Hello,

We spray crops under contract for grain farms, often on ground too wet or steep for a tractor. We want a heavy-lift spraying drone, a multirotor, and plan to build 20 a year for our own crews.

It must carry 150 kg of liquid and take off at no more than 550 kg. It has to stay up for an hour without a stop for energy, since there is no mains supply at the field. We work at up to 35 km/h and would like 70 km/h between fields. The swath should be at least 18 m, at 5 to 40 litres a hectare.

Our landing pads are 7.5 m square. Between farms the craft rides on a trailer with an 8 m bed, within the legal road width of 2.55 m. Two people must be able to make it ready for the road without tools.

It lives outdoors in rain, dust and spray drift. A full machine must survive a 2 g touchdown on stubble. Crews knock things, so bent structure must be repairable in our own workshop. We want at least 400 flying hours between overhauls. Anyone standing beside it, and the pilot at a distance, must be able to stop it.

This is a middle-priced working machine. Cost matters, but payload and days in service matter more.

Our works is that of a small builder of farm and light aircraft equipment: machining, woodwork, welding, sheet metal and painting in house. Regular suppliers do castings, composites, moulded and printed plastics, forgings, extrusions, heat treatment, gear work and electronics.

Please send us a layout with your reasoning, and tell us plainly where it falls short.

Regards,
Head of field operations

# The design

## What has to leave the ground

The budget is 265 kg empty, 150 kg of liquid and 35 kg of fuel: 450 kg, or 4.4 kN. I size the lift for the permitted 550 kg, 5.4 kN. The other load cases are a 2 g touchdown with 1 g sideways (friction of 0.5 on the skids), the steady pull of the drive, and uneven rotor lift in forward flight.

## An hour in the air decides the power source

Ideal hover power is T^1.5/√(2ρA). About 13 m² of disc fits the pad, so 5.4 kN needs 70 kW ideal, or 100 kW at the shaft with a rotor efficiency of 0.7.

| Option | For one hour at 550 kg | Result |
|---|---|---|
| Electric rotors on batteries | 100 kWh at 0.2 kWh/kg = 500 kg | Battery outweighs the payload three times |
| Engine, generator, electric lift rotors | 100 kW / 0.85 = 118 kW of engine, plus a generator and motors for 100 kW | Heavy and dear |
| Engine driving the lift rotors directly | 100 kW × 0.3 kg/kWh = 30 kg of petrol | Chosen |

A bought 110 kW flat-four stands in the middle of the cage with its crankshaft upright.

## Big rotors lift, small ones steer

Two counter-rotating rotors of 2.9 m stand 3.23 m apart, which leaves 334 mm between their discs. They have fixed pitch. Cyclic and collective pitch could steer them, but would put blade bearings, swashplates and servos into the spray. Instead, eight electric rotors of 0.67 m stand in coaxial pairs at the corners.

Each small rotor gives 55 N in hover and 150 N at full thrust. Raising four of them gives 4 × 95 N × cos 18° × 3.0 m = 1,080 N·m in roll. Their motors lean 18° square to their radius, so a diagonal pair of corners gives 4 × 95 × sin 18° × 3.66 m = 430 N·m in yaw. At 150 N a rotor takes about 3 kW, or 5.2 N·m at 5,500 rpm. The motor gives 4 N·m lasting and 6 N·m peak, so full thrust is for corrections only.

## From 5,500 rpm to 1,453

Shafts to the masts would need bevel boxes at both ends, held true by a flexing frame. Toothed belts cross the 1.54 m and add a reduction. A 21-tooth pinion drives a 53-tooth wheel, which drives its twin the other way. Belts from 28 to 42 teeth do the rest: 2.52 × 1.5 = 3.79.

| At the crankshaft | Needed | Engine gives |
|---|---|---|
| Hover, 270 N·m a mast | 2 × 270 / 3.79 + 14 for the generator = 157 N·m | 175 lasting |
| Full thrust, 320 N·m a mast | 2 × 320 / 3.79 + 14 = 183 N·m | 190 peak |

The last 4 % must cover gear and belt losses, so full thrust is marginal. These losses must be measured on a test stand; if they are greater, it takes a stronger engine. The hover row holds for 490 kg; at 550 kg it rises to about 175 N·m, which is all of the engine's lasting torque before losses.

The useful belt pull is 213 N·m / 62.4 mm = 3.4 kN. At rest each run is set to at most 2.7 kN, so I take 5.5 kN on the hub. The pulley overhangs its upper bearing by 52 mm on a span of 66 mm, which puts 5.5 × 118 / 66 = 9.8 kN on that bearing. A belt set too tight, to 7 kN, makes it 12.5 kN, and the tooth forces bring it to 13 kN. A 6308 ball bearing (42 kN) then lasts about 260 hours; the sealed spherical roller bearing (96.5 kN) lasts about 6,100.

An idler on each slack run sets the tension. A guide roller on the left run keeps it from whipping over the radiator fan.

## A head that may rock

A rigid head would send the uneven lift of forward flight into mast and frame. Each head therefore teeters 4° each way on a 20 mm hardened pin in two bronze bushes. Torque loads each bush with 320 / 0.084 = 3.8 kN; with half the lift that is 4.0 kN on 20 × 40 mm, or 5 MPa.

## A frame that can be mended and folded

Carbon tube would be lighter, but needs bonded joints and hides damage. Thin-walled S355 tube can be cut out and rewelded in the customer's shop. Cage, side trusses and mast frames are one weldment, and each belt runs between two girders. Spherical bearings in the masts forgive its misalignment.

Each arm hinges at the cage and again part-way out. Spread, it closes a triangle with the mast frame, and one ball-lock pin holds it. With the pin drawn, the tip folds back 168° and the arm swings in 45°. With the lift rotors and the small propellers all turned across the craft, it takes about 7.0 × 2.4 m.

## Materials and processes at 20 a year

| Pieces | Material | Process and what it asks |
|---|---|---|
| Frame and arm tubes | S355 | Sawn or hole-saw notched, TIG welded in jigs; nearly all straight, with plain end cuts |
| Lugs, mast plates, gussets | S355 | Laser cut, gussets also folded; hinge bores reamed after welding |
| Drive and rotor shafts | 42CrMo4 | Turned, keyseated; drive shaft seats ground |
| Gears | 16MnCr5 | Hobbed, case hardened; flanks ground outside |
| Gearbox halves | 6061 | Milled from plate, seats bored in one set-up; no casting pattern |
| Pulleys, rotor hubs | 7075 | Turned and milled |
| Lift blades | Spruce | Routed from glued planks; no mould |
| Undercarriage bows | 7075 tube | Rolled cold; they are the springs |
| Panels, floors | 5052 | Laser cut, folded where needed |
| Tanks | HDPE | Rotationally moulded; even wall, cheap mould |
| Charge-air duct | PA12 | Printed |

Engine, clutch, coupling, coolers, generator, belts, bearings, motors, propellers, pumps, atomisers and all electronics but the interface board are bought.

## Liquid, wires and hoses

Two 99-litre tanks stand 900 mm ahead of and behind the middle, so the balance holds as they empty. The autopilot trims the two pumps; a difference of 10 kg makes only 88 N·m. At 35 km/h, 18 m and 40 l/ha the flow is 42 l/min, and the pumps give 2 × 35. Four rotary atomisers hang from the booms.

An 8 kW generator and a buffer battery feed 58 V. Each steering motor has its own fuse and controller. Motor cables follow the arm's lower chord and hang in a loop at the middle joint, so folding unplugs nothing. Spray hoses run under the side trusses and along the booms.

## Putting it together and opening it again

Weld and paint the frame, then fit undercarriage, floors and engine. Lower the complete gearbox onto the clutch pins. Coolers and exhaust follow, then pulleys, belts and rotor shafts. Tanks and electrics slide in from the ends, then come belly skin, arms, panels and rotor heads. To change a belt, slacken its idler, press out the teeter pin and lift off the head, take off both bearing caps and the lock nut under the mast, and draw the rotor shaft upward.

## Check against the brief

| Target | Verdict |
|---|---|
| 150 kg liquid | Room for it is met: two tanks of 99 litres, 75 kg in each. Lifting it is in doubt under the 500 kg cap below, and to be tested |
| 550 kg at take-off | To be weighed: the budget is 450 kg, and the parts may add up to some 50 kg more, which still fits the 550 kg but fills the cap below |
| Lift at 550 kg | Thin, and to be tested: (2 × 2,650 + 8 × 55) / 5,400 = 1.06 with the small rotors at hover thrust; 1.2 for moments with them at full thrust. The autopilot therefore refuses take-off above 500 kg, reckoned from the weighed empty craft, the tanks' level senders and the liquid's density, which the crew enters: 5,740 / 4,905 = 1.17. With 35 kg of fuel, that allows 150 kg of liquid only if the craft weighs no more than 315 kg empty, brake and belt covers included. If the parts do add 50 kg to the budgeted 265, that limit is reached before brake and covers are on, and their weight comes off the liquid: the 150 kg is then missed until parts are made lighter or the lift greater |
| One hour | To be tested: 83 kW in hover at 490 kg × 0.3 kg/kWh = 25 kg/h, so 1.4 h on 35 kg; at 550 kg about 30 kg/h, so fuel for 1.2 h, but with losses the engine could not hold that weight lastingly |
| 35 km/h | To be tested; teeter estimated at 2.5° in still air. Into 20 km/h of wind it would be 2.5° × 55 / 35 = 3.9°, so the craft must fly slower there |
| 70 km/h | Missed as a cruising speed: mast-frame welds are estimated to exceed their fatigue limit. Dashes are out too: the teeter would reach about 2.5° × 70 / 35 = 5°, past its 4° stops. Until stronger mast frames and heads with more travel are worked out, the autopilot is set to keep to 35 km/h less the headwind, as measured at the pad, without hard turns. More travel also brings the blades down to the satellite antennas, which must then move |
| 18 m swath, 5 to 40 l/ha | Pump flow suffices; swath and atomiser flow to be tested |
| 7.5 m pad | Met: 6.7 × 4.9 m |
| Trailer, 8 × 2.55 m | Met: about 7.0 × 2.4 m |
| Two people, no tools | Pins draw by hand; straps to hold folded arms and turned rotors on the road are not in the model yet; handling to be tested |
| Weather and spray | Seals, coatings and sealed electronics provided; to be tested |
| 2 g touchdown | To be tested; bows estimated at 0.6 of yield at 450 kg, so 0.6 × 550 / 450 = 0.73 at 550 kg; side load not worked out, which must be done before release |
| Workshop repair | Met for the welded structure; a bent bow of 7075 can't be rewelded, and is unbolted and replaced |
| 400 hours | Engine pinion bearings: (20.3 / 3.1)³ million turns = 850 h at full power. Grease, belts and bushes to be tested; fatigue of the mast-frame welds at 35 km/h to be worked out before flight |
| Stop beside it and from afar | Missed in part: the rotors have no brake and coast down. The gearbox needs a brake, its place and torque to be worked out; it pulls the idlers' runs tight, so they must bear it. The button on the front right corner is only 0.1 m from a lift rotor's disc, so each end panel has one more near its middle, 0.5 m from the nearest disc. At the sides only the radio stop serves: four come with the craft, and nobody goes to the pad without one. All of them open the motor supply and cut the ignition; to be tested |
| Middle price | Not costed; suppliers' prices and your shop hours at 20 a year have to be added up |

Still open: there is one engine, and the small rotors' 1.2 kN cannot hold the craft up without it. Can you accept losing the craft if it fails? In any case the crew must keep people off the ground it flies over, with a margin worked out from height and speed, and the autopilot must stay inside that area. A single contactor that dropped out would stop all eight steering motors, so two feed them in parallel from one box, opened by the same stop; a break in the stop line still drops both, so a doubled line that every stop still opens must be worked out before release. Each must be tried alone before a day's flying, with its own test switch, as either one stuck shut would keep the small rotors live. The frame has estimated modes near once and twice rotor speed, so balancing and a shake test come before flight; a mode that the test confirms must first be shifted by stiffening, clear of all rotor speeds from full tanks to empty, and the test repeated. The belts run largely unguarded, so people stay clear while they turn. Mesh covers along the girders must close them in, at some weight.

The model that follows has no brake and no belt covers, and its frame and heads are for 35 km/h only. Next:

1. Work out and draw brake and belt covers; release waits for them.
2. Work out the margin round the flying area, the undercarriage's side load, the doubled stop line and the fatigue of the mast-frame welds at 35 km/h; release waits for these too.
3. Work out frame and heads for 70 km/h; whether this may come later is for you to say.

design.py (build123d, millimetres) builds the pieces and their assembly, and ends with product, the parts list, where each made piece names the folder of its shop programs. Its other words: bodies: what moves as one, the first standing still; joins: how the copies of a body hold; joints: a tree, each at 0 in the pose drawn; stops: copies that meet at the end of a range; couples: gears, screws, belts and cables; cables: drawn only; order: each copy with the way it comes from, and how far; show: about six seconds of the product at work; carries: the load of its use; yearly: how many are made in a year; spec: the ratings, loads, sizes and flows of such a product; drives: what moves each axis; tools: tool points with their payload; balances: it walks, flies, swims or balances; tolerances: datums, sizes and fits that matter, by piece. Part 1 of 7:

FILE: design.py
"""Heavy-lift spraying multirotor: one engine, two belt-driven lift rotors and eight electric control rotors on a welded space frame."""

import contextlib
import functools
import math
from typing import NamedTuple

from build123d import *


X, Y, Z = Vector(1, 0, 0), Vector(0, 1, 0), Vector(0, 0, 1)
UP = (Align.CENTER, Align.CENTER, Align.MIN)
DOWN = (Align.CENTER, Align.CENTER, Align.MAX)
CUT = Mode.SUBTRACT
SIDES = (-1, 1)
CORNERS = [(-1, -1), (1, -1), (-1, 1), (1, 1)]


class Section(NamedTuple):
    d: float
    wall: float
    square: bool = False


# Tube sections
FRAME, MAST_POST, LIGHT_TUBE = Section(25, 1, True), Section(25, 1.5, True), Section(25, 0.8, True)
FRAME_CORNER = 2
CAGE_BRACE, SIDE_CHORD, STOUT_CHORD, SIDE_LACE = Section(16, 0.8), Section(22, 0.8), Section(22, 1), Section(10, 0.8)
ARM_CHORD, ARM_LACE, JOINT_POST, TIP_POST = Section(16, 0.8), Section(8, 0.8), Section(18, 1), Section(50, 1)
BOOM, SKID, BOW, SPIGOT, TOW_PIN = Section(25, 0.8), Section(32, 1.5), Section(32, 5), Section(22, 2.5), Section(16, 2.5)
HALF = FRAME.d / 2
NODE_GAP = 5                                    # two diagonals meet a chord this far to each side of their node

# Cage
CAGE_X, CAGE_Y, CAGE_LOW, CAGE_TOP = 500, 1135, 245, 940
BULKHEAD_Y, WINDOW_Y = 670, 190                 # the belts leave between the two middle frames
BEARER_X = 200
FLOOR_Z = CAGE_LOW + HALF
BRACE_INSET = 30
TANK_BEARER_X = 125
CURVE_XY, CURVE_R, CURVE_SCREW = (450, 712), 300, 28      # the curved braces of the end bays: their two legs, their radius, and the angle of a floor screw

# Side trusses and mast frames
MAST_X, MAST_LOW, MAST_RAIL = 1617, 690, 55
BRACE_ROOT_Y, BRACE_TIP_Y = 1110, 250
INNER_RAIL_Y, OUTER_RAIL_Y = 275, 310
SIDE_OUTER_NODES, SIDE_INNER_NODES = (590, 816, 1079, 1271, 1440), (570, 845, 1100, 1349, 1510)
MAST_PLATE_Y, MAST_WINDOW, MAST_WINDOW_XY = 205, (102, 44), (-14, 121)
TOP_WINDOW = (76, 106, 20)
GUSSET, GUSSET_BEND, RAIL_GUSSET_Z = 0.8, 1, 745
NODE_GUSSET_X, NODE_GUSSET_Y, NODE_GUSSET_Z = (1490, 1592), (206, 290), 630
KNEE_FOOT_Y, KNEE_TOP_Z, MAST_DIAGONAL_X = 12, 828, 35       # the knee braces stay under the belt

# Arms: root, middle joint, tip post, and the joint beside the mast
ROOT, FOLD, TIP, ANCHOR = (545, CAGE_Y), (2065, 1765), (3000, 2100), (MAST_X + MAST_RAIL, 345)
ARM_TOP, ARM_LOW, ARM_ROOT_LOW = 930, 680, 258
LINK_SPAN, POST_LAND = 68, 16
STAY_DROP = 20                                  # stays and struts meet the posts this far inside the arm's chords
STAY_END_Z, STRUT_END_Z = (886, 910), (862, 934)
INNER_NODES, OUTER_NODES = (590, 950, 1170, 1476, 1714, 1975), (2095, 2365, 2644, 2935)
STAY_NODES, STRUT_NODES = (2955, 2797, 2658, 2477, 2340, 2200, 2070), (2055, 1965, 1880, 1815)
TIP_POST_Z, CANT = (580, 1035), 18
# For the road, a pin is drawn beside the mast, the tip folds back along the inner arm, and that swings in against the side truss
FOLD_ANGLE, ROOT_ANGLE = 168, 45
HINGE_D, HINGE_FLANGE, HINGE_FIT, HINGE_PLAY, HINGE_LUG = 14, (22, 2), 0.05, 0.1, (28, 36)
LOCK_PIN, PIN_HOLE, ANCHOR_PLAY, ANCHOR_SHANK = (8, 28), 8.2, 0.3, 13      # a ball-lock pin of 20 grip, whose balls open under the plug
STOP_PEG, PEG_HOLE, PEG_EAR, PEG_GAP, PEG_REACH = (10, 32), 10.2, 22, 0.2, 45      # unfolded against the pegs, the pin's holes are in line

# Weld fittings
PLATE, TAB = 3, 2
LUG_LENGTH = 96
FOOT_LENGTH, FOOT_WIDTH, FOOT_PITCH = 90, 30, 64
BUSH_HOLE, BUSH_FLANGE, FLANGE, SLIP = 14, 22, 3, 0.1
PLUG_LENGTH = 16
CLEAR = {3: 3.4, 4: 4.5, 5: 5.5, 6: 6.6, 8: 9, 10: 10.5, 12: 12.5}
RIVET_NUT_HOLE, RIVET_NUT_FLANGE, FLOOR_HOLE = 7, 1, 11      # the floors lie on the tubes, round the flanges of the rivet nuts

# Undercarriage and spray booms
SKID_X, SKID_REAR, SKID_FRONT, SKID_BEND, SKID_RISE, SKID_NOSE = 735, 950, -740, 200, 38, 180
BOW_RADIUS, BOW_ANGLE = 1450, 26
BOW_END, SPIGOT_BOLT, SPIGOT_LENGTH, SPIGOT_PLAY = 22, 60, 95, 0.2      # from the skid's axis
PIVOT_X, PIVOT_RISE, PIVOT_HOLE = 450, 48, 8.2  # so high above a bow, its two pivots keep their distance as it springs
BOW_CLAMP, CLAMP_PITCH, CLAMP_GAP = (64, 18, 20), 48, 2
CAP_EAR, CAP_RADIUS, CLAMP_TONGUE, CHEEK_WIDTH = 14, 23, (24.8, 12), (60, 28)
TOW_PIN_Y, TOW_PIN_LENGTH, TOW_HEAD_D = 800, 75, 32
BOOM_Y, BOOM_Z, BOOM_TIP = -470, 428, 2590
BOOM_STUB_X, BOOM_STAY_Z = 2370, (458, 530)
ATOMISER_X = (1592, 2574)

# Splitter gearbox
MODULE, WHEEL_TEETH, PINION_TEETH, BACKLASH, PRESSURE = 3, 53, 21, 0.25, 20
DRIVE_X = MODULE * WHEEL_TEETH / 2
PINION_REACH, PINION_ANGLE = MODULE * (WHEEL_TEETH + PINION_TEETH) / 2, 60
PINION_XY = (PINION_REACH * math.cos(math.radians(PINION_ANGLE)) - DRIVE_X, PINION_REACH * math.sin(math.radians(PINION_ANGLE)))
SPLIT_Z, WHEEL_WIDTH, PINION_WIDTH = 785, 30, 32
CASE_ROOM, CASE_SKIN, CASE_WALL, CASE_BLEND = 19, 6, 7, 9
WHEEL_ROOM, PINION_ROOM = 86, 43
BEARING_INSET, SHIM, END_PLAY = 21, 1, 0.2       # each shaft's shim ring is picked for its end play
CASE_DEPTH, COVER_HEIGHT, CASE_EAR, CASE_EAR_R = 47, 53, 13, 14
CASE_BOSS, CASE_BOSS_OFFSET, SUMP_WALL, SUMP_CORNER = 9, 8, 4, 11
SEAL_NECK_D, SEAL_NECK_GAP, FOOT_ROOM = 84, 1.5, 2      # a drive shaft's seal stands in a neck inside the pulley's flange; room under the pulley, and under the shaft's foot
GEARBOX_RAIL_Z, BEARER_HOLE_Y = SPLIT_Z - CASE_EAR - FLANGE - HALF, 60
FLANGE_CIRCLE, JET_XY, BREATHER_XY, DRAIN_XY, DRIVE_BORE = 77, (0, 50), (0, -50), (140, -40), 18
PUMP_PILOT, PUMP_INLET, PUMP_SLOT = 50, (53, 10), (8, 7)      # inlet: from the shaft's axis, and diameter; slot: width and depth
WHEEL_WEB, WHEEL_POCKET, WHEEL_HOLES = 8, (58, 134), (96, 20)

# Bearings, seals, keys and lock nuts (bore, outside, width)
B6206, B6203 = (30, 62, 16), (17, 40, 12)
B22206, B22208, B22208_SEALED = (30, 62, 20), (40, 80, 23), (40, 80, 28)
SEAL_48, SEAL_30, SHIM_80, SHIM_62 = (48, 62, 8), (30, 47, 7), (63, 80, SHIM), (50, 62, SHIM)
SEAT_GRIP, SEAT_PLAY = 0.01, 0.04               # bearing seats k5; keyed seats slide
FOOT_GRIP = 0.02                                # n5 on a drive shaft's hollow foot, where no nut clamps the bearing
KM7, KM7_PITCH, KM7_RELIEF, KM7_FACE = (35, 52, 8), 1.5, 32.6, 44
MB7, TAB_SLOT = (35, 57, 1.25), (6, 2.5)        # DIN 5406; the slot for its inner tab: width, depth
THREAD_LENGTH, PULL_UP = 15, 3                  # a thread with its relief; the relief lies inside what the nut clamps
KEY_12, KEY_8 = (12, 8, 5), (8, 7, 4)           # DIN 6885: width, height, depth in the shaft
LONG_KEY, PULLEY_KEY, GEAR_KEY, KEY_PAIR = 50, 45, 32, (0, 180)
STUB_D, STUB_LENGTH, STUB_CONE = 28, 53, 3      # the cone leads the seal's lip in, and the hub is drawn up against it
EDGE = 0.5

# Belt drive, 14M to ISO 13050
BELT_PITCH, BELT_WIDTH, BELT_BACK, CORD_LINE = 14, 50, 4, 1.4
SMALL_TEETH, LARGE_TEETH, GROOVE_R, GROOVE_DEPTH, TIP_R = 28, 42, 4.75, 6.2, 1.6
PULLEY_Z, PULLEY_HEIGHT, PULLEY_LIP, PULLEY_FLANGE = 845, 54, 7, 2
PULLEY_WEB, PULLEY_HUB, PULLEY_RIM, PULLEY_HOLES, PULLEY_HOLLOWS = 8, 62, 15.5, (108, 36), (76, 22)
PULLEY_SCREW_INSET = 11
# The idlers stand in the cage; their slots set a path of 3569 to 3593 for the belt of 3584
IDLER_X, IDLER_Y, IDLER_SLOT_Y, IDLER_D, IDLER_HEIGHT = 285, -73, (-118, -55), 165, 57
IDLER_RIM, IDLER_WEB, IDLER_HUB, IDLER_HOLES = 3, 4, 50, (105, 36)
IDLER_PLATE, JACK_LUG, JACK_Y, JACK_LENGTH = (32, 160), (26, 22, 8), -134, 80
# A guide roller just touches the left belt's slack run, and keeps it from whipping over the radiator's fan
GUIDE_X, GUIDE_Z, GUIDE, GUIDE_RECESS = 1411, 807, (72, 93), 64
GUIDE_PLATE, GUIDE_SLOT = (36, 108), 12

# Masts and lift rotors
HOUSING_D, HOUSING_HEIGHT, HOUSING_BORE, HOUSING_PILOT, HOUSING_CIRCLE, HOUSING_ANGLE = 118, 38, 28, 70, 99, 55
CAP_HEIGHT, CAP_PILOT, CUP_HEIGHT, THRUST_PLAY, SENSOR_R = 12, 1.5, 20, 0.3, 24
SHAFT_D, SHAFT_BORE, SHOULDER_R = 48, 25, 0.8
TOP_BEARING_Z, ROTOR_Z = 967.5, 1206
HUB_D, HUB_PILOT, HUB_CIRCLE, HUB_PLATE, HUB_LIGHTENING = 124, 60, 100, 6, (90, 28)
# Each head teeters on a pin through its shaft, so that the uneven lift of forward flight bends neither mast nor frame
TEETER_ANGLE, TEETER_FLATS, TEETER_FLAT_FOOT, TEETER_RUN_OUT, HUB_WAIST = 4, 44, 18, 10, 50
TEETER_BUSH, TEETER_FLANGE, TEETER_SPOT_FACE = (20, 30, 40), (40, 5), 41      # bore, outside and length; diameter and thickness
TEETER_PLAY, TEETER_SIDE_PLAY, TEETER_GRIP, TEETER_BORE_PLAY = 0.03, 0.15, 0.02, 0.05      # the pin is f7, and a bush's bore E7
TEETER_PIN_LENGTH, TEETER_TAP = 126, 20
TRACKING_SHIM, BALANCE_WEIGHT = (84, 44, 0.5), (36, 84, 2)
BLADE_ROOT, BLADE_BOLTS, HUB_PLATE_REACH, HUB_PLATE_WIDTH = 64, ((140, 200), 28), 224, 100
ROTOR_ANGLE = 10
# Blade stations: radius, chord, thickness, pitch angle, share of the blunt root shape
BLADE_SPAN, BLADE_BLEND, BLADE_STATIONS = (66, 1450), (170, 490), 25
TAPE_SPAN, TAPE = (600, 1448), 0.4              # erosion tape round the leading edge
LIFT_ROOT, LIFT_TAPER = (124, 76, 0, 1), ((440, 208, 42, 13, 0), (BLADE_SPAN[1], 104, 14, 5, 0))      # thick against flutter
LIFT_DROP = 0.03                                # the chord line lies this share of its length under the plank's middle
CONTROL_BLADE = [(12, 26, 10, 0, 0.8), (45, 34, 7, 18, 0.2), (100, 58, 5.5, 20, 0), (170, 54, 4.5, 13, 0), (250, 41, 3.2, 9, 0), (310, 27, 2.2, 7.5, 0), (335, 12, 1.4, 7, 0)]

# Control drives
MOTOR_D, MOTOR_BASE, MOTOR_BELL, MOTOR_NOSE = 86, 9, 52, 60
MOTOR_CIRCLE, MOTOR_HOLE_ANGLES, MOTOR_PLATE_BORE = 72, (60, 120, 240, 300), 36
PROPELLER_HUB, PROPELLER_HEIGHT, PROPELLER_CIRCLE, PROPELLER_PILOT = 40, 13, 23, 10

# Panels
SKIN, FLOOR, THIN_SHEET = 1, 1.5, 0.6
PANEL_WIDTH, PANEL_HEIGHT = 1040, 720
PANEL_SCREW_X, PANEL_SCREW_Z = (-428, -142, 142, 428), (-268, 0, 268)
PANEL_WASHER, THICK_WASHER = (5.3, 15, 1.2), (8.4, 23, 4)
REAR_VENT, REAR_VENT_PITCH, REAR_VENTS = 115, 150, (6, 4)      # they let the engine bay's air out
CAMERA_XZ, BEZEL, BEZEL_ROUND, BEZEL_BORE, BEZEL_PITCH = (-103, 822), 188, 30, 136, 138
HATCH_XZ, HATCH, HATCH_LAP, HATCH_SLOT = (371, 760), 172, 18, (70, 14)
FLOOR_WIDTH, FLOOR_SCREW_X, PAN_SCREW_Y = 972, (-386, -90, 90, 386), 644
EDGE_SCREW_X, CURVE_SCREW_Y, PAN_END = 476, 1020, -165      # outriggers and curved braces carry the floors' outer edges
BELLY_Y, BELLY_LIP, BELLY_SCREW_X, BELLY_SCREW_Y = 652, 14, 165, (-600, -300, 0, 300, 600)
BELLY_SLOT, BELLY_SLOT_X, BELLY_SLOT_Y = (100, 50), (-355, -200, 200, 355), (-275, 360)
BELLY_WINDOW, BELLY_WINDOW_XY, BELLY_VENT, BELLY_VENT_XY, BELLY_VENTS = (200, 300, 40), (-240, 0), 36, (300, -85), (55, 65, 4, 3)
DRAIN_SLOT, DRAIN_SLOT_X = (80, 24), 285        # beside the fuel tank, so that a spill runs overboard
GUARD = (135, 90)
STATION_X, STATION_Z = 565, (650, 790)
STOP_BUTTON, STOP_PITCH, STOP_AT = (60, 60, 34), 40, {-1: (80, 150), 1: (0, 150)}      # on the front and the rear panel, from its middle: above the tanks, and clear of camera and vents
BUFFER, BUFFER_X, STUB_ANTENNA_Y = (25, 30), 440, -1095

# Tanks and straps
TANK_WIDTH, TANK_HEIGHT, TANK_ROUND, TANK_WALL, TANK_CROWN = 520, 470, 30, 3, 12
TANK_DEPTH, TANK_Y, FUEL_DEPTH, FUEL_Y = 440, 900, 270, -497
FILLER_X, SENDER_X, NECK_HOLE, FILLER_HOLE, OUTLET_Y, OUTLET_D = -70, 130, 56, 160, 140, 28
TANK_SUMP = (80, 64, 8)                         # diameter at the tank's floor and at its own, and depth
NECK, WIDE_NECK, NECK_THREAD = (62, 28), (166, 28), (18, 3)      # diameter and height; length and pitch
STRAP_WIDTH, STRAP_FOOT, STRAP_BOLT_X, STRAP_GROOVE, GROOVE_FLANK, GROOVE_ROUND = 25, 24, 262, 11, 70, 6
STRAP_BLOCK, STRAP_PAD, PAD_GAP = (20, 25, 6), (440, 25, 6), 4      # the strap squeezes its foam pad into the gap
TANK_STRAP_Y, FUEL_STRAP_Y = 130, 65
SHIELD, SHIELD_Y, SHIELD_FOOT = (560, 380, 0.8), (-325, 616), 36

# Pump boxes under the masts
PUMP_BOX, PUMP_BOX_X, PUMP_BOX_Y = (100, 256, 230), MAST_X + 30, -203
PUMP_BOLT_X, PUMP_BOLT_Y = 22, (95, 180)
SPACER_YZ, HOSE_HOLES, HOSE_HOLE = (104, 70), (-60, -20, 20, 60), 28
PUMP_X, PUMP_PITCH, PUMP_TONGUE = 1480, 44, 72  # the dosing pumps hang inboard of them

# Engine bay and electrics
ENGINE_MOUNT_X, ENGINE_MOUNT, COOLER_MOUNT, DAMPER = 280, (50, 30), (30, 20), (15, 15)
ENGINE_Z = FLOOR_Z + FLANGE + ENGINE_MOUNT[1]
ENGINE_HEIGHT, ENGINE_HOLE = 327, 14            # its feet leave room to centre it under the pinion
CRANK_FLANGE, CRANK_PILOT, CRANK_CIRCLE = (84, 14), (30, 5), 62
CLUTCH_Z, CLUTCH, CLUTCH_FLOOR, COUPLING, DRIVE_PIN = 633, (160, 38), 14, (146, 34), (110, 16, 46)      # pins: circle, diameter, length
HEADER, HEADER_XY, HEADER_LUG_Z, HEADER_HOSE_Z = (76, 120), (-565, -134), (712, 790), 715
COOLER_BEARER_X, COOLER_X, COOLER_PITCH, COOLER_FOOT = 880, 875, 310, 9
COOLER_RAIL, COOLER_RAIL_ENDS = (25, 6), (480, 1050)
AVIONICS, AVIONICS_XY, AVIONICS_WALL, AVIONICS_FLOOR, AVIONICS_ROUND = (150, 220, 50), (392, -830), 4, 4, 10
AVIONICS_BOSS, AVIONICS_LID, LID, VENT_YZ = 7, 3, 2, (-20, 32)
GASKET, LID_SPACER = 3, (4.3, 8, 2)             # the spacers stop the lid when the foam is squeezed by a third
BOARD, BOARD_ROUND, BOARD_PITCH, BOARD_Y, BOARD_LIFT = (120, 80, 1.6), 3, (100, 40), 38, 10
PLUG_MOUTH, PLUG_PEG, PIN_PITCH = 8.92, (3, 4.32, 2.15), 3      # Micro-Fit sockets: mouth, and locating pegs from the first row and the outer pins
AUTOPILOT_Y, GLAND_X, GLAND_Z = -55, (-48, -24, 0, 24, 48), 20
PLUG_COLUMNS = {1: dict(zip(GLAND_X, (2, 3, 3, 4, 4))), -1: dict(zip(GLAND_X[::2], (5, 6, 1)))}      # on the rear and on the front edge
# Sealed units that stand on the open floors: size, pitch of their two screws along y; the buffer battery has ears instead
UNITS = {"Motor controller": ((60, 120, 32), 90), "Buffer battery": ((160, 280, 110), None), "Starter battery": ((90, 150, 105), 100),
         "Converter": ((70, 110, 36), 80), "Rectifier": ((150, 200, 62), 140), "Fuse box": ((90, 160, 46), 120), "Contactor": ((132, 80, 68), 56),
         "Stop receiver": ((60, 90, 30), 60), "Video radio": ((60, 90, 24), 60)}
# Their keyed sockets, on top
SOCKET, POWER_SOCKET, SOCKET_HEIGHT = 15, 24, 8
SOCKETS = {"Motor controller": [(x, s * 51) for s in SIDES for x in (0, -20, 20)], "Buffer battery": [(62, 30), (62, 0), (-56, 30), (-28, 30)],
           "Starter battery": [(0, -50), (-25, 50), (25, -50)], "Converter": [(-20, -46), (20, -46), (-20, 46)],
           "Rectifier": [(-55, -86), (-20, -86), (20, -86), (55, -86)], "Contactor": [(-18, -26), (-18, 26), (18, 26), (18, -26)],
           "Fuse box": [(x, s * 65) for s in SIDES for x in (-15, 15)] + [(x, y) for y in (-30, 0, 30) for x in (-15, 15)],
           "Stop receiver": [(x, y) for y in (-34, 34) for x in (-18, 18)], "Video radio": [(x, -34) for x in (-20, 0, 20)]}
CONTROLLER_X, CONTROLLER_Y = (328, 396), 1060
BATTERY_XY, STARTER_XY, CONVERTER_XY, RECTIFIER_XY = (FLOOR_SCREW_X[0], -835), (-420, 790), (-335, 790), (386, 810)
FUSE_XY, CONTACTOR_XY, RECEIVER_XY, VIDEO_XY = (390, -400), (-390, -565), (425, -565), (352, -565)
LAMP_XY, LAMP_PITCH, RADAR, RADAR_XY, RADAR_PITCH = (0, -150), 96, (120, 130, 55), (-425, 115), 60
POSITION_LAMP_Z, BEACON_X, ANTENNA_X, ARM_ANTENNA_X = 800, 605, 660, 1900
SADDLE, TIE_WIDTH, TIE_THICK, TIE_PITCH = 2, 5, 1.2, 64

# The exhaust leaves the cage on the right, runs forward through the girder and blows down
EXHAUST, TAIL_X, TAIL_Y, TAIL_Z, TAIL_BEND = Section(48, 1), 620, (250, -380), (600, 240), 144
EXHAUST_XY, FLEX_D, FLEX_BEND, FLEX_SOCKET = (40, 400), 52, 120, 35
TAIL_LUG_PITCH, TAIL_EAR = 60, (70, 90, 10, 52)       # the ear's foot and head, each from the pipe's axis and across

# Charge air: hose elbows (bore, outside, leg, radius, angle, run) and the duct that arches from the tall one toward the throttle
TALL_ELBOW, LOW_ELBOW = (70, 80, 120, 90, 45, 55), (50, 60, 32, 45, 90, 45)
DUCT_D, DUCT_WALL, DUCT_FLARE, DUCT_BEND, DUCT_ANGLE, DUCT_TAPER = 86, 3, 50, 65, 105, 70

# Places that follow from the above
CAGE_MID = (CAGE_LOW + CAGE_TOP) / 2
TOP_FACE, MAST_UNDERSIDE = CAGE_TOP + HALF + PLATE, MAST_LOW - HALF - PLATE
THRUST_BEARING_Z = MAST_UNDERSIDE - HOUSING_HEIGHT + HOUSING_BORE - B22208[2]
SHAFT_Z = THRUST_BEARING_Z + PULL_UP - THREAD_LENGTH
HUB_HEIGHT = BLADE_ROOT + 2 * TRACKING_SHIM[2] + 2 * HUB_PLATE
HUB_Z = ROTOR_Z - HUB_HEIGHT / 2
BELT_Z = PULLEY_Z + PULLEY_HEIGHT / 2
IDLER_Z = BELT_Z - IDLER_HEIGHT / 2
IDLER_PLATE_Z = {-1: GEARBOX_RAIL_Z + HALF + PLATE, 1: CAGE_TOP - HALF - PLATE}      # the faces between which an idler's axle stands
OUTRIGGER_Y = (FUEL_Y - FUEL_STRAP_Y, FUEL_Y + FUEL_STRAP_Y)
BELLY_Z = CAGE_LOW - HALF - RIVET_NUT_FLANGE - THIN_SHEET
BOW_WAY = -X.rotate(Axis.Y, BOW_ANGLE)          # from the right skid up its straight end
BOW_TAIL = (BOW_RADIUS * BOW_WAY.Z - SKID_X) / BOW_WAY.X
BOW_RISE = BOW_RADIUS * (1 + BOW_WAY.X) + BOW_TAIL * BOW_WAY.Z
SKID_Z = SKID.d / 2
PIVOT_LEAN = Vector(PIVOT_X, 0, math.sqrt((BOW_RADIUS + PIVOT_RISE) ** 2 - PIVOT_X**2)).normalized()
PIVOT_Z = SKID_Z + BOW_RISE - BOW_RADIUS + (BOW_RADIUS + PIVOT_RISE) * PIVOT_LEAN.Z


def polar(radius, degrees, centre=(0, 0)):
    return centre[0] + radius * math.cos(math.radians(degrees)), centre[1] + radius * math.sin(math.radians(degrees))


def ring_of(diameter, count, first=0):
    return [polar(diameter / 2, first + 360 * k / count) for k in range(count)]


def image(point, sx, sy=1):
    """A point or direction of the right rear quarter, in the quarter (sx, sy)."""
    point = Vector(point)
    return Vector(sx * point.X, sy * point.Y, point.Z)


def facing(point, way, across=None):
    """The place at a point, with its z along a direction."""
    return Plane(origin=Vector(point), x_dir=across, z_dir=Vector(way)).location


def on_line(a, b, x):
    return a + (b - a) * ((x - a.X) / (b.X - a.X))


def level(xy, z):
    return Vector(*xy, z)


def square_to(way, axis):
    return way - axis * way.dot(axis)


# ---------------------------------------------------------------- Tubes of the frame, as they lie in the right rear quarter

class End(NamedTuple):
    """A tube's end: sawn square to a direction, or notched to the tube of diameter d that runs that way."""
    way: Vector
    d: float = 0


class Drilling(NamedTuple):
    """A hole at a point of the tube's axis: in the wall that lies that way, or through both walls."""
    at: Vector
    way: Vector
    d: float
    through: bool = False


class Tube(NamedTuple):
    section: Section
    a: Vector
    b: Vector
    start: End
    end: End
    up: Vector
    holes: tuple

    @property
    def length(self):
        return (self.b - self.a).length

    @property
    def way(self):
        return (self.b - self.a).normalized()

    def plane(self, sx=1, sy=1):
        return Plane(origin=image(self.a, sx, sy), x_dir=image(self.way, sx, sy), z_dir=image(self.up, sx, sy))

    def own(self, way):
        plane = self.plane()
        return Vector(way.dot(plane.x_dir), way.dot(plane.y_dir), way.dot(plane.z_dir))


TUBES = {}
SQUARE_HORN = 7                                 # a square tube ends this far from the axis of the round one that it is notched to


def member(name, section, a, b, start=None, end=None, holes=(), up=None):
    a, b = Vector(a), Vector(b)
    way = (b - a).normalized()
    start = start or End(way)
    end = end or start
    up = up or next(v for v in (square_to(w, way) for w in (start.way, end.way, Z, X)) if v.length > 0.01)
    TUBES[name] = Tube(section, a, b, start, end, up.normalized(), tuple(holes))
    return TUBES[name]


def onto(tube):
    return End(tube.way, tube.section.d)


def lacing(name, section, first, second, nodes):
    """Zigzag diagonals between two chords, through the nodes at these x; the first node lies on the first chord."""
    names = []
    for k, (x0, x1) in enumerate(zip(nodes, nodes[1:])):
        p, q = (first, second) if k % 2 == 0 else (second, first)
        onward = math.copysign(NODE_GAP, (x1 - x0) * p.way.X)
        names.append(f"{name} {'ABCDEF'[k]}")
        member(names[-1], section, on_line(p.a, p.b, x0) + p.way * onward, on_line(q.a, q.b, x1) - q.way * onward, onto(p), onto(q))
    return names


def across_cage(name, y, z, holes=()):
    member(name, FRAME, (HALF - CAGE_X, y, z), (CAGE_X - HALF, y, z), holes=[Drilling(Vector(x, y, z), *rest) for x, *rest in holes])


def along_cage(name, x, y0, y1, z, holes=(), up=None, section=FRAME):
    member(name, section, (x, y0, z), (x, y1, z), holes=[Drilling(Vector(x, y, z), *rest) for y, *rest in holes], up=up)


def bushes(places, way):
    return [(p, way, BUSH_HOLE, True) for p in places]


def foot_holes(middle):
    return [middle + s * FOOT_PITCH / 2 for s in SIDES]


PANEL_NUTS = [(x, Y, RIVET_NUT_HOLE) for x in PANEL_SCREW_X]
FLOOR_NUTS = [(x, Z, RIVET_NUT_HOLE) for x in FLOOR_SCREW_X]
BEARER_BUSHES = bushes([s * BEARER_HOLE_Y for s in SIDES], Z)
POST_Z = (FLOOR_Z, CAGE_TOP - HALF)
ENGINE_HOLES = bushes([s * ENGINE_MOUNT_X for s in SIDES], Z) + [(s * BELLY_SCREW_X, -Z, RIVET_NUT_HOLE) for s in SIDES]

along_cage("Longeron", CAGE_X, -CAGE_Y - HALF, CAGE_Y + HALF, CAGE_TOP, section=LIGHT_TUBE)
along_cage("Low longeron", CAGE_X, -CAGE_Y - HALF, CAGE_Y + HALF, CAGE_LOW, [(y, -Z, RIVET_NUT_HOLE) for y in BELLY_SCREW_Y], section=LIGHT_TUBE)
member("Cage post", LIGHT_TUBE, (CAGE_X, WINDOW_Y, POST_Z[0]), (CAGE_X, WINDOW_Y, POST_Z[1]))
member("Corner post", LIGHT_TUBE, (CAGE_X, CAGE_Y, POST_Z[0]), (CAGE_X, CAGE_Y, POST_Z[1]), up=Y,
       holes=[Drilling(Vector(CAGE_X, CAGE_Y, CAGE_MID + z), Y, RIVET_NUT_HOLE) for z in PANEL_SCREW_Z])
across_cage("Cross tube", WINDOW_Y, CAGE_TOP)
across_cage("End top tube", CAGE_Y, CAGE_TOP, PANEL_NUTS)
across_cage("End floor tube", CAGE_Y, CAGE_LOW, PANEL_NUTS + FLOOR_NUTS + [(s * BUFFER_X, -Z, RIVET_NUT_HOLE) for s in SIDES])
across_cage("Leg cross tube", BULKHEAD_Y, CAGE_LOW, FLOOR_NUTS)
across_cage("Engine cross tube", WINDOW_Y, CAGE_LOW, ENGINE_HOLES)
across_cage("Pan cross tube", WINDOW_Y, CAGE_LOW, ENGINE_HOLES + FLOOR_NUTS)
along_cage("Floor bearer", BEARER_X, WINDOW_Y + HALF, BULKHEAD_Y - HALF, CAGE_LOW, [(PAN_SCREW_Y, Z, RIVET_NUT_HOLE), (BELLY_SCREW_Y[-1], -Z, RIVET_NUT_HOLE)], section=LIGHT_TUBE)
along_cage("Tank bearer", TANK_BEARER_X, BULKHEAD_Y + HALF, CAGE_Y - HALF, CAGE_LOW, section=LIGHT_TUBE)
along_cage("Short bearer", BEARER_X, HALF - WINDOW_Y, WINDOW_Y - HALF, GEARBOX_RAIL_Z, BEARER_BUSHES)
along_cage("Side rail", CAGE_X, WINDOW_Y + HALF, BULKHEAD_Y - HALF, BOOM_Z, bushes(foot_holes(-BOOM_Y), X), X, LIGHT_TUBE)
member("Outrigger", LIGHT_TUBE, (BEARER_X + HALF, 0, CAGE_LOW), (CAGE_X - HALF, 0, CAGE_LOW),
       holes=[Drilling(Vector(STRAP_BOLT_X, 0, CAGE_LOW), Z, BUSH_HOLE, True), Drilling(Vector(EDGE_SCREW_X, 0, CAGE_LOW), Z, RIVET_NUT_HOLE)])
member("End bay brace", CAGE_BRACE, (CAGE_X, BULKHEAD_Y + BRACE_INSET, POST_Z[0]), (CAGE_X, CAGE_Y - BRACE_INSET, POST_Z[1]), End(Z))
member("Mid bay brace", CAGE_BRACE, (CAGE_X, BULKHEAD_Y - BRACE_INSET, BOOM_Z + HALF), (CAGE_X, WINDOW_Y + BRACE_INSET, POST_Z[1]), End(Z))
member("Roof brace", CAGE_BRACE, (HALF - CAGE_X, WINDOW_Y + BRACE_INSET, CAGE_TOP), (CAGE_X - HALF, BULKHEAD_Y - BRACE_INSET, CAGE_TOP), End(X))

# Side truss: a box girder round the belt, and a brace from each corner of the cage
FLANK, INNER_RAIL_X, OUTER_RAIL_X = CAGE_X + HALF, MAST_X - MAST_RAIL, MAST_X + MAST_RAIL
GIRDER_TOP = member("Girder top chord", STOUT_CHORD, (FLANK, WINDOW_Y, CAGE_TOP), (INNER_RAIL_X - HALF, WINDOW_Y, CAGE_TOP), End(X))
GIRDER_LOW = member("Girder low chord", SIDE_CHORD, (FLANK, WINDOW_Y, CAGE_LOW), (INNER_RAIL_X - HALF, WINDOW_Y, MAST_LOW), End(X))
BRACE_TOP = member("Side top chord", SIDE_CHORD, (FLANK, BRACE_ROOT_Y, CAGE_TOP), (INNER_RAIL_X - HALF, BRACE_TIP_Y, CAGE_TOP), End(X))
BRACE_LOW = member("Side low chord", SIDE_CHORD, (FLANK, BRACE_ROOT_Y, CAGE_LOW), (INNER_RAIL_X - HALF, BRACE_TIP_Y, MAST_LOW), End(X))
GIRDER_LACING = lacing("Girder diagonal", SIDE_LACE, GIRDER_LOW, GIRDER_TOP, SIDE_INNER_NODES)
SIDE_LACING = lacing("Side diagonal", SIDE_LACE, BRACE_LOW, BRACE_TOP, SIDE_OUTER_NODES)
COOLER_BEARER_Z = on_line(GIRDER_LOW.a, GIRDER_LOW.b, COOLER_BEARER_X).Z
member("Cooler bearer", FRAME, (COOLER_BEARER_X, -WINDOW_Y, COOLER_BEARER_Z), (COOLER_BEARER_X, WINDOW_Y, COOLER_BEARER_Z), onto(GIRDER_LOW), up=Z,
       holes=[Drilling(Vector(COOLER_BEARER_X, y, COOLER_BEARER_Z), *rest) for y, *rest in BEARER_BUSHES])
along_cage("Mast top rail", INNER_RAIL_X, -INNER_RAIL_Y, INNER_RAIL_Y, CAGE_TOP)
along_cage("Mast low rail", INNER_RAIL_X, BOOM_Y - FOOT_LENGTH / 2 - 5, OUTER_RAIL_Y, MAST_LOW, bushes(foot_holes(BOOM_Y), Z))
along_cage("Mast outer rail", OUTER_RAIL_X, -OUTER_RAIL_Y, OUTER_RAIL_Y, CAGE_TOP)
GUARD_Z = (MAST_LOW + CAGE_TOP) / 2
member("Mast post", MAST_POST, (INNER_RAIL_X, WINDOW_Y, MAST_LOW + HALF), (INNER_RAIL_X, WINDOW_Y, CAGE_TOP - HALF), up=Y,
       holes=[Drilling(Vector(INNER_RAIL_X, WINDOW_Y, GUARD_Z), Y, RIVET_NUT_HOLE)])
member("Mast knee", SIDE_LACE, (INNER_RAIL_X, KNEE_FOOT_Y, MAST_LOW + HALF), (INNER_RAIL_X, WINDOW_Y - HALF, KNEE_TOP_Z), End(Z), End(Y))
member("Mast diagonal", SIDE_LACE, (MAST_X - MAST_DIAGONAL_X, WINDOW_Y, MAST_LOW - HALF), (MAST_X + MAST_DIAGONAL_X, WINDOW_Y, CAGE_TOP + HALF), End(Z))

# Inner arm: one flat truss from the cage's corner to the middle joint
INNER_WAY = (level(FOLD, 0) - level(ROOT, 0)).normalized()
LINK = tuple(level(FOLD, 0) - INNER_WAY * LINK_SPAN)[:2]
FOLD_Z = (ARM_LOW - POST_LAND, ARM_TOP + POST_LAND)
ROOT_POST = member("Root post", JOINT_POST, level(ROOT, CAGE_LOW - HALF + FLANGE + HINGE_PLAY), level(ROOT, CAGE_TOP + HALF - FLANGE - HINGE_PLAY))
LINK_POST = member("Link post", JOINT_POST, level(LINK, FOLD_Z[0] - FLANGE - HINGE_PLAY), level(LINK, FOLD_Z[1] + FLANGE + HINGE_PLAY))
INNER_TOP = member("Inner top chord", ARM_CHORD, level(ROOT, ARM_TOP), level(LINK, ARM_TOP), onto(ROOT_POST))
INNER_LOW = member("Inner low chord", ARM_CHORD, level(ROOT, ARM_ROOT_LOW), level(LINK, ARM_LOW), onto(ROOT_POST))
INNER_LACING = lacing("Inner diagonal", ARM_LACE, INNER_LOW, INNER_TOP, INNER_NODES)

# Arm tip: three flat trusses between the middle joint, the tip post and the joint beside the mast.
# The motors lean square to their radius, so that a difference of thrust yaws the craft.
LEAN = Vector(-TIP[1], TIP[0], 0).normalized()
MOTOR_AXIS = Z * math.cos(math.radians(CANT)) + LEAN * math.sin(math.radians(CANT))
FOLD_POST = member("Fold post", JOINT_POST, level(FOLD, FOLD_Z[0]), level(FOLD, FOLD_Z[1]))
ANCHOR_POST = member("Anchor post", JOINT_POST, level(ANCHOR, MAST_LOW - HALF + FLANGE + ANCHOR_PLAY), level(ANCHOR, CAGE_TOP + HALF - FLANGE - ANCHOR_PLAY))
MOTOR_POST = member("Tip post", TIP_POST, level(TIP, TIP_POST_Z[0]), level(TIP, TIP_POST_Z[1]), End(MOTOR_AXIS))
OUTER_TOP = member("Outer chord", ARM_CHORD, level(FOLD, ARM_TOP), level(TIP, ARM_TOP), onto(FOLD_POST), onto(MOTOR_POST))
OUTER_LOW = OUTER_TOP._replace(a=level(FOLD, ARM_LOW), b=level(TIP, ARM_LOW))
STAY_TOP = member("Stay top chord", ARM_CHORD, level(TIP, ARM_TOP - STAY_DROP), level(ANCHOR, STAY_END_Z[1]), onto(MOTOR_POST), onto(ANCHOR_POST))
STAY_LOW = member("Stay low chord", ARM_CHORD, level(TIP, ARM_LOW + STAY_DROP), level(ANCHOR, STAY_END_Z[0]), onto(MOTOR_POST), onto(ANCHOR_POST))
STRUT_TOP = member("Strut top chord", ARM_CHORD, level(FOLD, ARM_TOP - STAY_DROP), level(ANCHOR, STRUT_END_Z[1]), onto(FOLD_POST))
STRUT_LOW = member("Strut low chord", ARM_CHORD, level(FOLD, ARM_LOW + STAY_DROP), level(ANCHOR, STRUT_END_Z[0]), onto(FOLD_POST))
OUTER_LACING = lacing("Outer diagonal", ARM_LACE, OUTER_TOP, OUTER_LOW, OUTER_NODES)
STAY_LACING = lacing("Stay diagonal", ARM_LACE, STAY_LOW, STAY_TOP, STAY_NODES)
STRUT_LACING = lacing("Strut diagonal", ARM_LACE, STRUT_TOP, STRUT_LOW, STRUT_NODES)

# Spray boom with its hanger and stay
BOOM_TUBE = member("Boom tube", BOOM, (FLANK + FLANGE + PLATE, BOOM_Y, BOOM_Z), (BOOM_TIP, BOOM_Y, BOOM_Z))
BOOM_HANGER = member("Boom hanger", STOUT_CHORD, (INNER_RAIL_X, BOOM_Y, BOOM_Z), (INNER_RAIL_X, BOOM_Y, MAST_LOW - HALF - FLANGE - PLATE), onto(BOOM_TUBE), End(Z))
BOOM_STUB = member("Boom stub", JOINT_POST, (BOOM_STUB_X, BOOM_Y, BOOM_Z), (BOOM_STUB_X, BOOM_Y, BOOM_STAY_Z[0] + POST_LAND), onto(BOOM_TUBE), End(Z))
member("Boom stay", SIDE_LACE, (BOOM_STUB_X, BOOM_Y, BOOM_STAY_Z[0]), (INNER_RAIL_X, BOOM_Y, BOOM_STAY_Z[1]), onto(BOOM_STUB), onto(BOOM_HANGER))

# On each skid, a spigot for each bow and a pin for the winch rope
SKID_NODE = Vector(SKID_X, BULKHEAD_Y, SKID_Z)
member("Skid spigot", SPIGOT, SKID_NODE, SKID_NODE + BOW_WAY * SPIGOT_LENGTH, End(Y, SKID.d), End(BOW_WAY), [Drilling(SKID_NODE + BOW_WAY * SPIGOT_BOLT, Y, CLEAR[6], True)])
member("Tow pin", TOW_PIN, (SKID_X, TOW_PIN_Y, SKID_Z), (SKID_X, TOW_PIN_Y, SKID_Z + TOW_PIN_LENGTH), End(Y, SKID.d), End(Z))


def tube_section(section, plane):
    with BuildSketch(plane) as sketch:
        if section.square:
            RectangleRounded(section.d, section.d, FRAME_CORNER)
            RectangleRounded(section.d - 2 * section.wall, section.d - 2 * section.wall, FRAME_CORNER - section.wall, mode=CUT)
        else:
            Circle(section.d / 2)
            Circle(section.d / 2 - section.wall, mode=CUT)
    return sketch.sketch


def frame_tube(name):
    """A straight tube along x from its first node, with its mitres, notches and holes."""
    tube, spare = TUBES[name], 60
    with BuildPart() as part:
        extrude(tube_section(tube.section, Plane.YZ.offset(-spare)), tube.length + 2 * spare)
        for x, end, inward in ((0, tube.start, 1), (tube.length, tube.end, -1)):
            way = tube.own(end.way)
            normal = (square_to(X, way) if end.d else way * way.X).normalized() * inward
            horn = SQUARE_HORN * inward if end.d and tube.section.square else 0
            split(bisect_by=Plane((x + horn, 0, 0), z_dir=normal), keep=Keep.TOP)
            if end.d:
                with Locations(facing((x, 0, 0), way, square_to(-X * inward, way))):
                    Cylinder(end.d / 2, 4 * spare, mode=CUT)
        for hole in tube.holes:
            with Locations(facing(((hole.at - tube.a).length, 0, 0), tube.own(hole.way))):
                Cylinder(hole.d / 2, 2 * tube.section.d, align=Align.CENTER if hole.through else UP, mode=CUT)
    return part.part


def make_longeron():
    return frame_tube("Longeron")


def make_low_longeron():
    return frame_tube("Low longeron")


def make_cage_post():
    return frame_tube("Cage post")


def make_corner_post():
    return frame_tube("Corner post")


def make_cross_tube():
    return frame_tube("Cross tube")


def make_end_top_tube():
    return frame_tube("End top tube")


def make_end_floor_tube():
    return frame_tube("End floor tube")


def make_leg_cross_tube():
    return frame_tube("Leg cross tube")


def make_engine_cross_tube():
    return frame_tube("Engine cross tube")


def make_pan_cross_tube():
    return frame_tube("Pan cross tube")


def make_floor_bearer():
    return frame_tube("Floor bearer")


def make_short_bearer():
    return frame_tube("Short bearer")


def make_side_rail():
    return frame_tube("Side rail")


def make_tank_bearer():
    return frame_tube("Tank bearer")


def make_outrigger():
    return frame_tube("Outrigger")


def make_end_bay_brace():
    return frame_tube("End bay brace")


def make_mid_bay_brace():
    return frame_tube("Mid bay brace")


def make_roof_brace():
    return frame_tube("Roof brace")


def make_girder_top_chord():
    return frame_tube("Girder top chord")


def make_girder_low_chord():
    return frame_tube("Girder low chord")


def make_side_top_chord():
    return frame_tube("Side top chord")


def make_side_low_chord():
    return frame_tube("Side low chord")


def make_girder_diagonal_a():
    return frame_tube("Girder diagonal A")


def make_girder_diagonal_b():
    return frame_tube("Girder diagonal B")


def make_girder_diagonal_c():
    return frame_tube("Girder diagonal C")


def make_girder_diagonal_d():
    return frame_tube("Girder diagonal D")


def make_side_diagonal_a():
    return frame_tube("Side diagonal A")


def make_side_diagonal_b():
    return frame_tube("Side diagonal B")


def make_side_diagonal_c():
    return frame_tube("Side diagonal C")


def make_side_diagonal_d():
    return frame_tube("Side diagonal D")

def make_cooler_bearer():
    return frame_tube("Cooler bearer")


def make_mast_top_rail():
    return frame_tube("Mast top rail")


def make_mast_low_rail():
    return frame_tube("Mast low rail")


def make_mast_outer_rail():
    return frame_tube("Mast outer rail")


def make_mast_post():
    return frame_tube("Mast post")


def make_mast_knee():
    return frame_tube("Mast knee")


def make_mast_diagonal():
    return frame_tube("Mast diagonal")


def make_root_post():
    return frame_tube("Root post")


def make_link_post():
    return frame_tube("Link post")


def make_inner_top_chord():
    return frame_tube("Inner top chord")


def make_inner_low_chord():
    return frame_tube("Inner low chord")


def make_inner_diagonal_a():
    return frame_tube("Inner diagonal A")


def make_inner_diagonal_b():
    return frame_tube("Inner diagonal B")


def make_inner_diagonal_c():
    return frame_tube("Inner diagonal C")


def make_inner_diagonal_d():
    return frame_tube("Inner diagonal D")


def make_inner_diagonal_e():
    return frame_tube("Inner diagonal E")


def make_fold_post():
    return frame_tube("Fold post")


def make_anchor_post():
    return frame_tube("Anchor post")


def make_tip_post():
    return frame_tube("Tip post")


def make_outer_chord():
    return frame_tube("Outer chord")


def make_stay_top_chord():
    return frame_tube("Stay top chord")


def make_stay_low_chord():
    return frame_tube("Stay low chord")


def make_strut_top_chord():
    return frame_tube("Strut top chord")


def make_strut_low_chord():
    return frame_tube("Strut low chord")


def make_outer_diagonal_a():
    return frame_tube("Outer diagonal A")


def make_outer_diagonal_b():
    return frame_tube("Outer diagonal B")


def make_outer_diagonal_c():
    return frame_tube("Outer diagonal C")


def make_stay_diagonal_a():
    return frame_tube("Stay diagonal A")


def make_stay_diagonal_b():
    return frame_tube("Stay diagonal B")


def make_stay_diagonal_c():
    return frame_tube("Stay diagonal C")


def make_stay_diagonal_d():
    return frame_tube("Stay diagonal D")


def make_stay_diagonal_e():
    return frame_tube("Stay diagonal E")


def make_stay_diagonal_f():
    return frame_tube("Stay diagonal F")


def make_strut_diagonal_a():
    return frame_tube("Strut diagonal A")


def make_strut_diagonal_b():
    return frame_tube("Strut diagonal B")


def make_strut_diagonal_c():
    return frame_tube("Strut diagonal C")


def make_boom_tube():
    return frame_tube("Boom tube")


def make_boom_hanger():
    return frame_tube("Boom hanger")


def make_boom_stub():
    return frame_tube("Boom stub")


def make_boom_stay():
    return frame_tube("Boom stay")


def make_skid_spigot():
    return frame_tube("Skid spigot")


def make_tow_pin():
    return frame_tube("Tow pin")


CURVE_CENTRE = (CURVE_XY[0] - CURVE_R, CURVE_XY[1] + CURVE_R)
CURVE_START, CURVE_END = (TANK_BEARER_X + HALF, CURVE_XY[1]), (CURVE_XY[0], CAGE_Y - HALF)
CURVE_SCREWS = [polar(CURVE_R, CURVE_SCREW - 90, CURVE_CENTRE), (CURVE_XY[0], CURVE_SCREW_Y)]


def make_floor_brace():
    """Sweeps from a tank bearer to the cage's corner, in the cage's x and y; drilled through, so that it fits either way up."""
    with BuildPart() as part:
        with BuildLine() as path:
            FilletPolyline(CURVE_START, CURVE_XY, CURVE_END, radius=CURVE_R)
        sweep(tube_section(LIGHT_TUBE, Plane(level(CURVE_START, 0), x_dir=Y, z_dir=X)), path.line)
        with Locations(*CURVE_SCREWS):
            Cylinder(RIVET_NUT_HOLE / 2, 2 * LIGHT_TUBE.d, mode=CUT)
    return part.part


def make_tail_pipe():
    """In the cage's y and z: forward through the girder, then down."""
    (rear, front), (high, low) = TAIL_Y, TAIL_Z
    with BuildPart() as part:
        with BuildLine(Plane.YZ) as path:
            FilletPolyline((rear, high), (front, high), (front, low), radius=TAIL_BEND)
        sweep(tube_section(EXHAUST, Plane((0, rear, high), z_dir=Y)), path.line)
    return part.part


TAIL_BOLTS = [(STATION_X - TAIL_X, s * TAIL_LUG_PITCH / 2) for s in SIDES]


def make_tail_pipe_ear():
    """The pipe's axis is at the origin. It alone holds the pipe, which is free to grow as it heats."""
    foot, wide, head, narrow = TAIL_EAR
    with BuildPart() as part:
        with BuildSketch() as sketch:
            half = [(-foot, wide / 2), (FRAME.d - foot, wide / 2), (-head, narrow / 2)]
            Polygon(*[(x, -y) for x, y in half], *half[::-1], align=None)
            fillet(sketch.vertices().group_by(Axis.X)[0], 8)
            Circle(EXHAUST.d / 2, mode=CUT)
            with Locations(*TAIL_BOLTS):
                Circle(CLEAR[8] / 2, mode=CUT)
        extrude(amount=TAB)
    return part.part


SKID_KNEE = polar(SKID_BEND, -90 - SKID_RISE, (SKID_FRONT, SKID_BEND))


def make_skid():
    """Along y, with its nose turned up."""
    with BuildPart() as part:
        with BuildLine(Plane.YZ) as path:
            Line((SKID_REAR, 0), (SKID_FRONT, 0))
            RadiusArc((SKID_FRONT, 0), SKID_KNEE, SKID_BEND)
            PolarLine(SKID_KNEE, SKID_NOSE, 180 - SKID_RISE)
        sweep(tube_section(SKID, Plane.XZ.offset(-SKID_REAR)), path.line)
    return part.part


def on_tail(distance, side=1):
    """A point of a bow's straight end, so far from the skid's axis."""
    return image(X * SKID_X + BOW_WAY * distance, side)


def make_bow():
    """The spring of the undercarriage: a rolled arch with straight ends, which are drilled out for the spigots."""
    flat = lambda point: (point.X, point.Z)
    with BuildPart() as part:
        with BuildLine(Plane.XZ) as path:
            Line(flat(on_tail(BOW_END)), flat(on_tail(BOW_TAIL)))
            RadiusArc(flat(on_tail(BOW_TAIL)), flat(on_tail(BOW_TAIL, -1)), -BOW_RADIUS)
            Line(flat(on_tail(BOW_TAIL, -1)), flat(on_tail(BOW_END, -1)))
        sweep(tube_section(BOW, Plane(on_tail(BOW_END), z_dir=BOW_WAY)), path.line)
        with Locations(*[facing(on_tail(0, s), image(BOW_WAY, s)) for s in SIDES]):
            Cylinder((SPIGOT.d + SPIGOT_PLAY) / 2, SPIGOT_LENGTH + 5, align=UP, mode=CUT)
        with Locations(*[facing(on_tail(SPIGOT_BOLT, s), Y) for s in SIDES]):
            Cylinder(CLEAR[6] / 2, 2 * BOW.d, mode=CUT)
    return part.part


CLAMP_SCREWS = [(s * CLAMP_PITCH / 2, BOW_CLAMP[2] / 2) for s in SIDES]


def make_bow_saddle():
    """Sits on a bow, which runs along z; its tongue turns between two cheeks of the cage."""
    width, height, thick = BOW_CLAMP
    with BuildPart() as part:
        with BuildSketch() as sketch:
            with Locations((0, CLAMP_GAP / 2)):
                Rectangle(width, height, align=(Align.CENTER, Align.MIN))
                Rectangle(CLAMP_TONGUE[0], PIVOT_RISE + CLAMP_TONGUE[1] - CLAMP_GAP / 2, align=(Align.CENTER, Align.MIN))
            fillet(sketch.vertices().group_by(Axis.Y)[1], 4)
            Circle(BOW.d / 2, mode=CUT)
        extrude(amount=thick)
        with Locations(facing((0, PIVOT_RISE, thick / 2), X)):
            Cylinder(PIVOT_HOLE / 2, width, mode=CUT)
        with Locations(*[facing((x, CLAMP_GAP / 2, z), Y) for x, z in CLAMP_SCREWS]):
            Cylinder(6 / 2, height, align=UP, mode=CUT)         # M6
    return part.part


def make_saddle_cap():
    width, _, thick = BOW_CLAMP
    with BuildPart() as part:
        with BuildSketch():
            Circle(CAP_RADIUS)
            with Locations((0, -CLAMP_GAP / 2)):
                Rectangle(width, CAP_EAR, align=(Align.CENTER, Align.MAX))
                Rectangle(width, CAP_RADIUS + CLAMP_GAP, align=(Align.CENTER, Align.MIN), mode=CUT)
            Circle(BOW.d / 2, mode=CUT)
        extrude(amount=thick)
        with Locations(*[facing((x, 0, z), Y) for x, z in CLAMP_SCREWS]):
            Cylinder(CLEAR[6] / 2, width, mode=CUT)
    return part.part


def make_bow_cheek():
    """Its hole is at the origin; its wide end lies against a cross tube."""
    (wide, narrow), under = CHEEK_WIDTH, CAGE_LOW - HALF - PIVOT_Z
    with BuildPart() as part:
        with BuildSketch() as sketch:
            half = [(narrow / 2, -narrow / 2), (wide / 2, under), (wide / 2, under + FRAME.d - 4)]
            Polygon(*half, *[(-x, y) for x, y in half[::-1]], align=None)
            fillet(sketch.vertices().group_by(Axis.Y)[0], 10)
            Circle(PIVOT_HOLE / 2, mode=CUT)
        extrude(amount=PLATE)
    return part.part


# ---------------------------------------------------------------- Turned pieces

def outline_of(outside, inside=(), z=0, edge=EDGE):
    """Half the section of a turned piece as (radius, z), from steps (diameter, length) upward; all outer corners are chamfered."""
    def stairs(steps):
        points, at = [], z
        for d, length in steps:
            points += [(d / 2, at), (d / 2, at + length)]
            at += length
        return points
    skin = stairs(outside)
    corners = skin + (stairs(inside)[::-1] or [(0, skin[-1][1]), (0, z)])
    points = []
    for before, (r, h), after in zip(corners[-1:] + corners, corners, corners[1:] + corners[:1]):
        u, v = Vector(r - before[0], h - before[1]), Vector(after[0] - r, after[1] - h)
        if r and edge and u.cross(v).Z > 0 and min(u.length, v.length) > 2.1 * edge:
            u, v = u.normalized() * edge, v.normalized() * edge
            points += [(r - u.X, h - u.Y), (r + v.X, h + v.Y)]
        else:
            points.append((r, h))
    return points


def half_section(points):
    with BuildSketch(Plane.XZ) as sketch:
        Polygon(*points, align=None)
    return sketch.sketch


def lock_thread(first):
    """The steps of a thread for a KM7 nut, with its relief toward the shoulder."""
    steps = [(KM7_RELIEF, PULL_UP), (KM7[0], THREAD_LENGTH - PULL_UP)]
    return steps[::-1] if first else steps
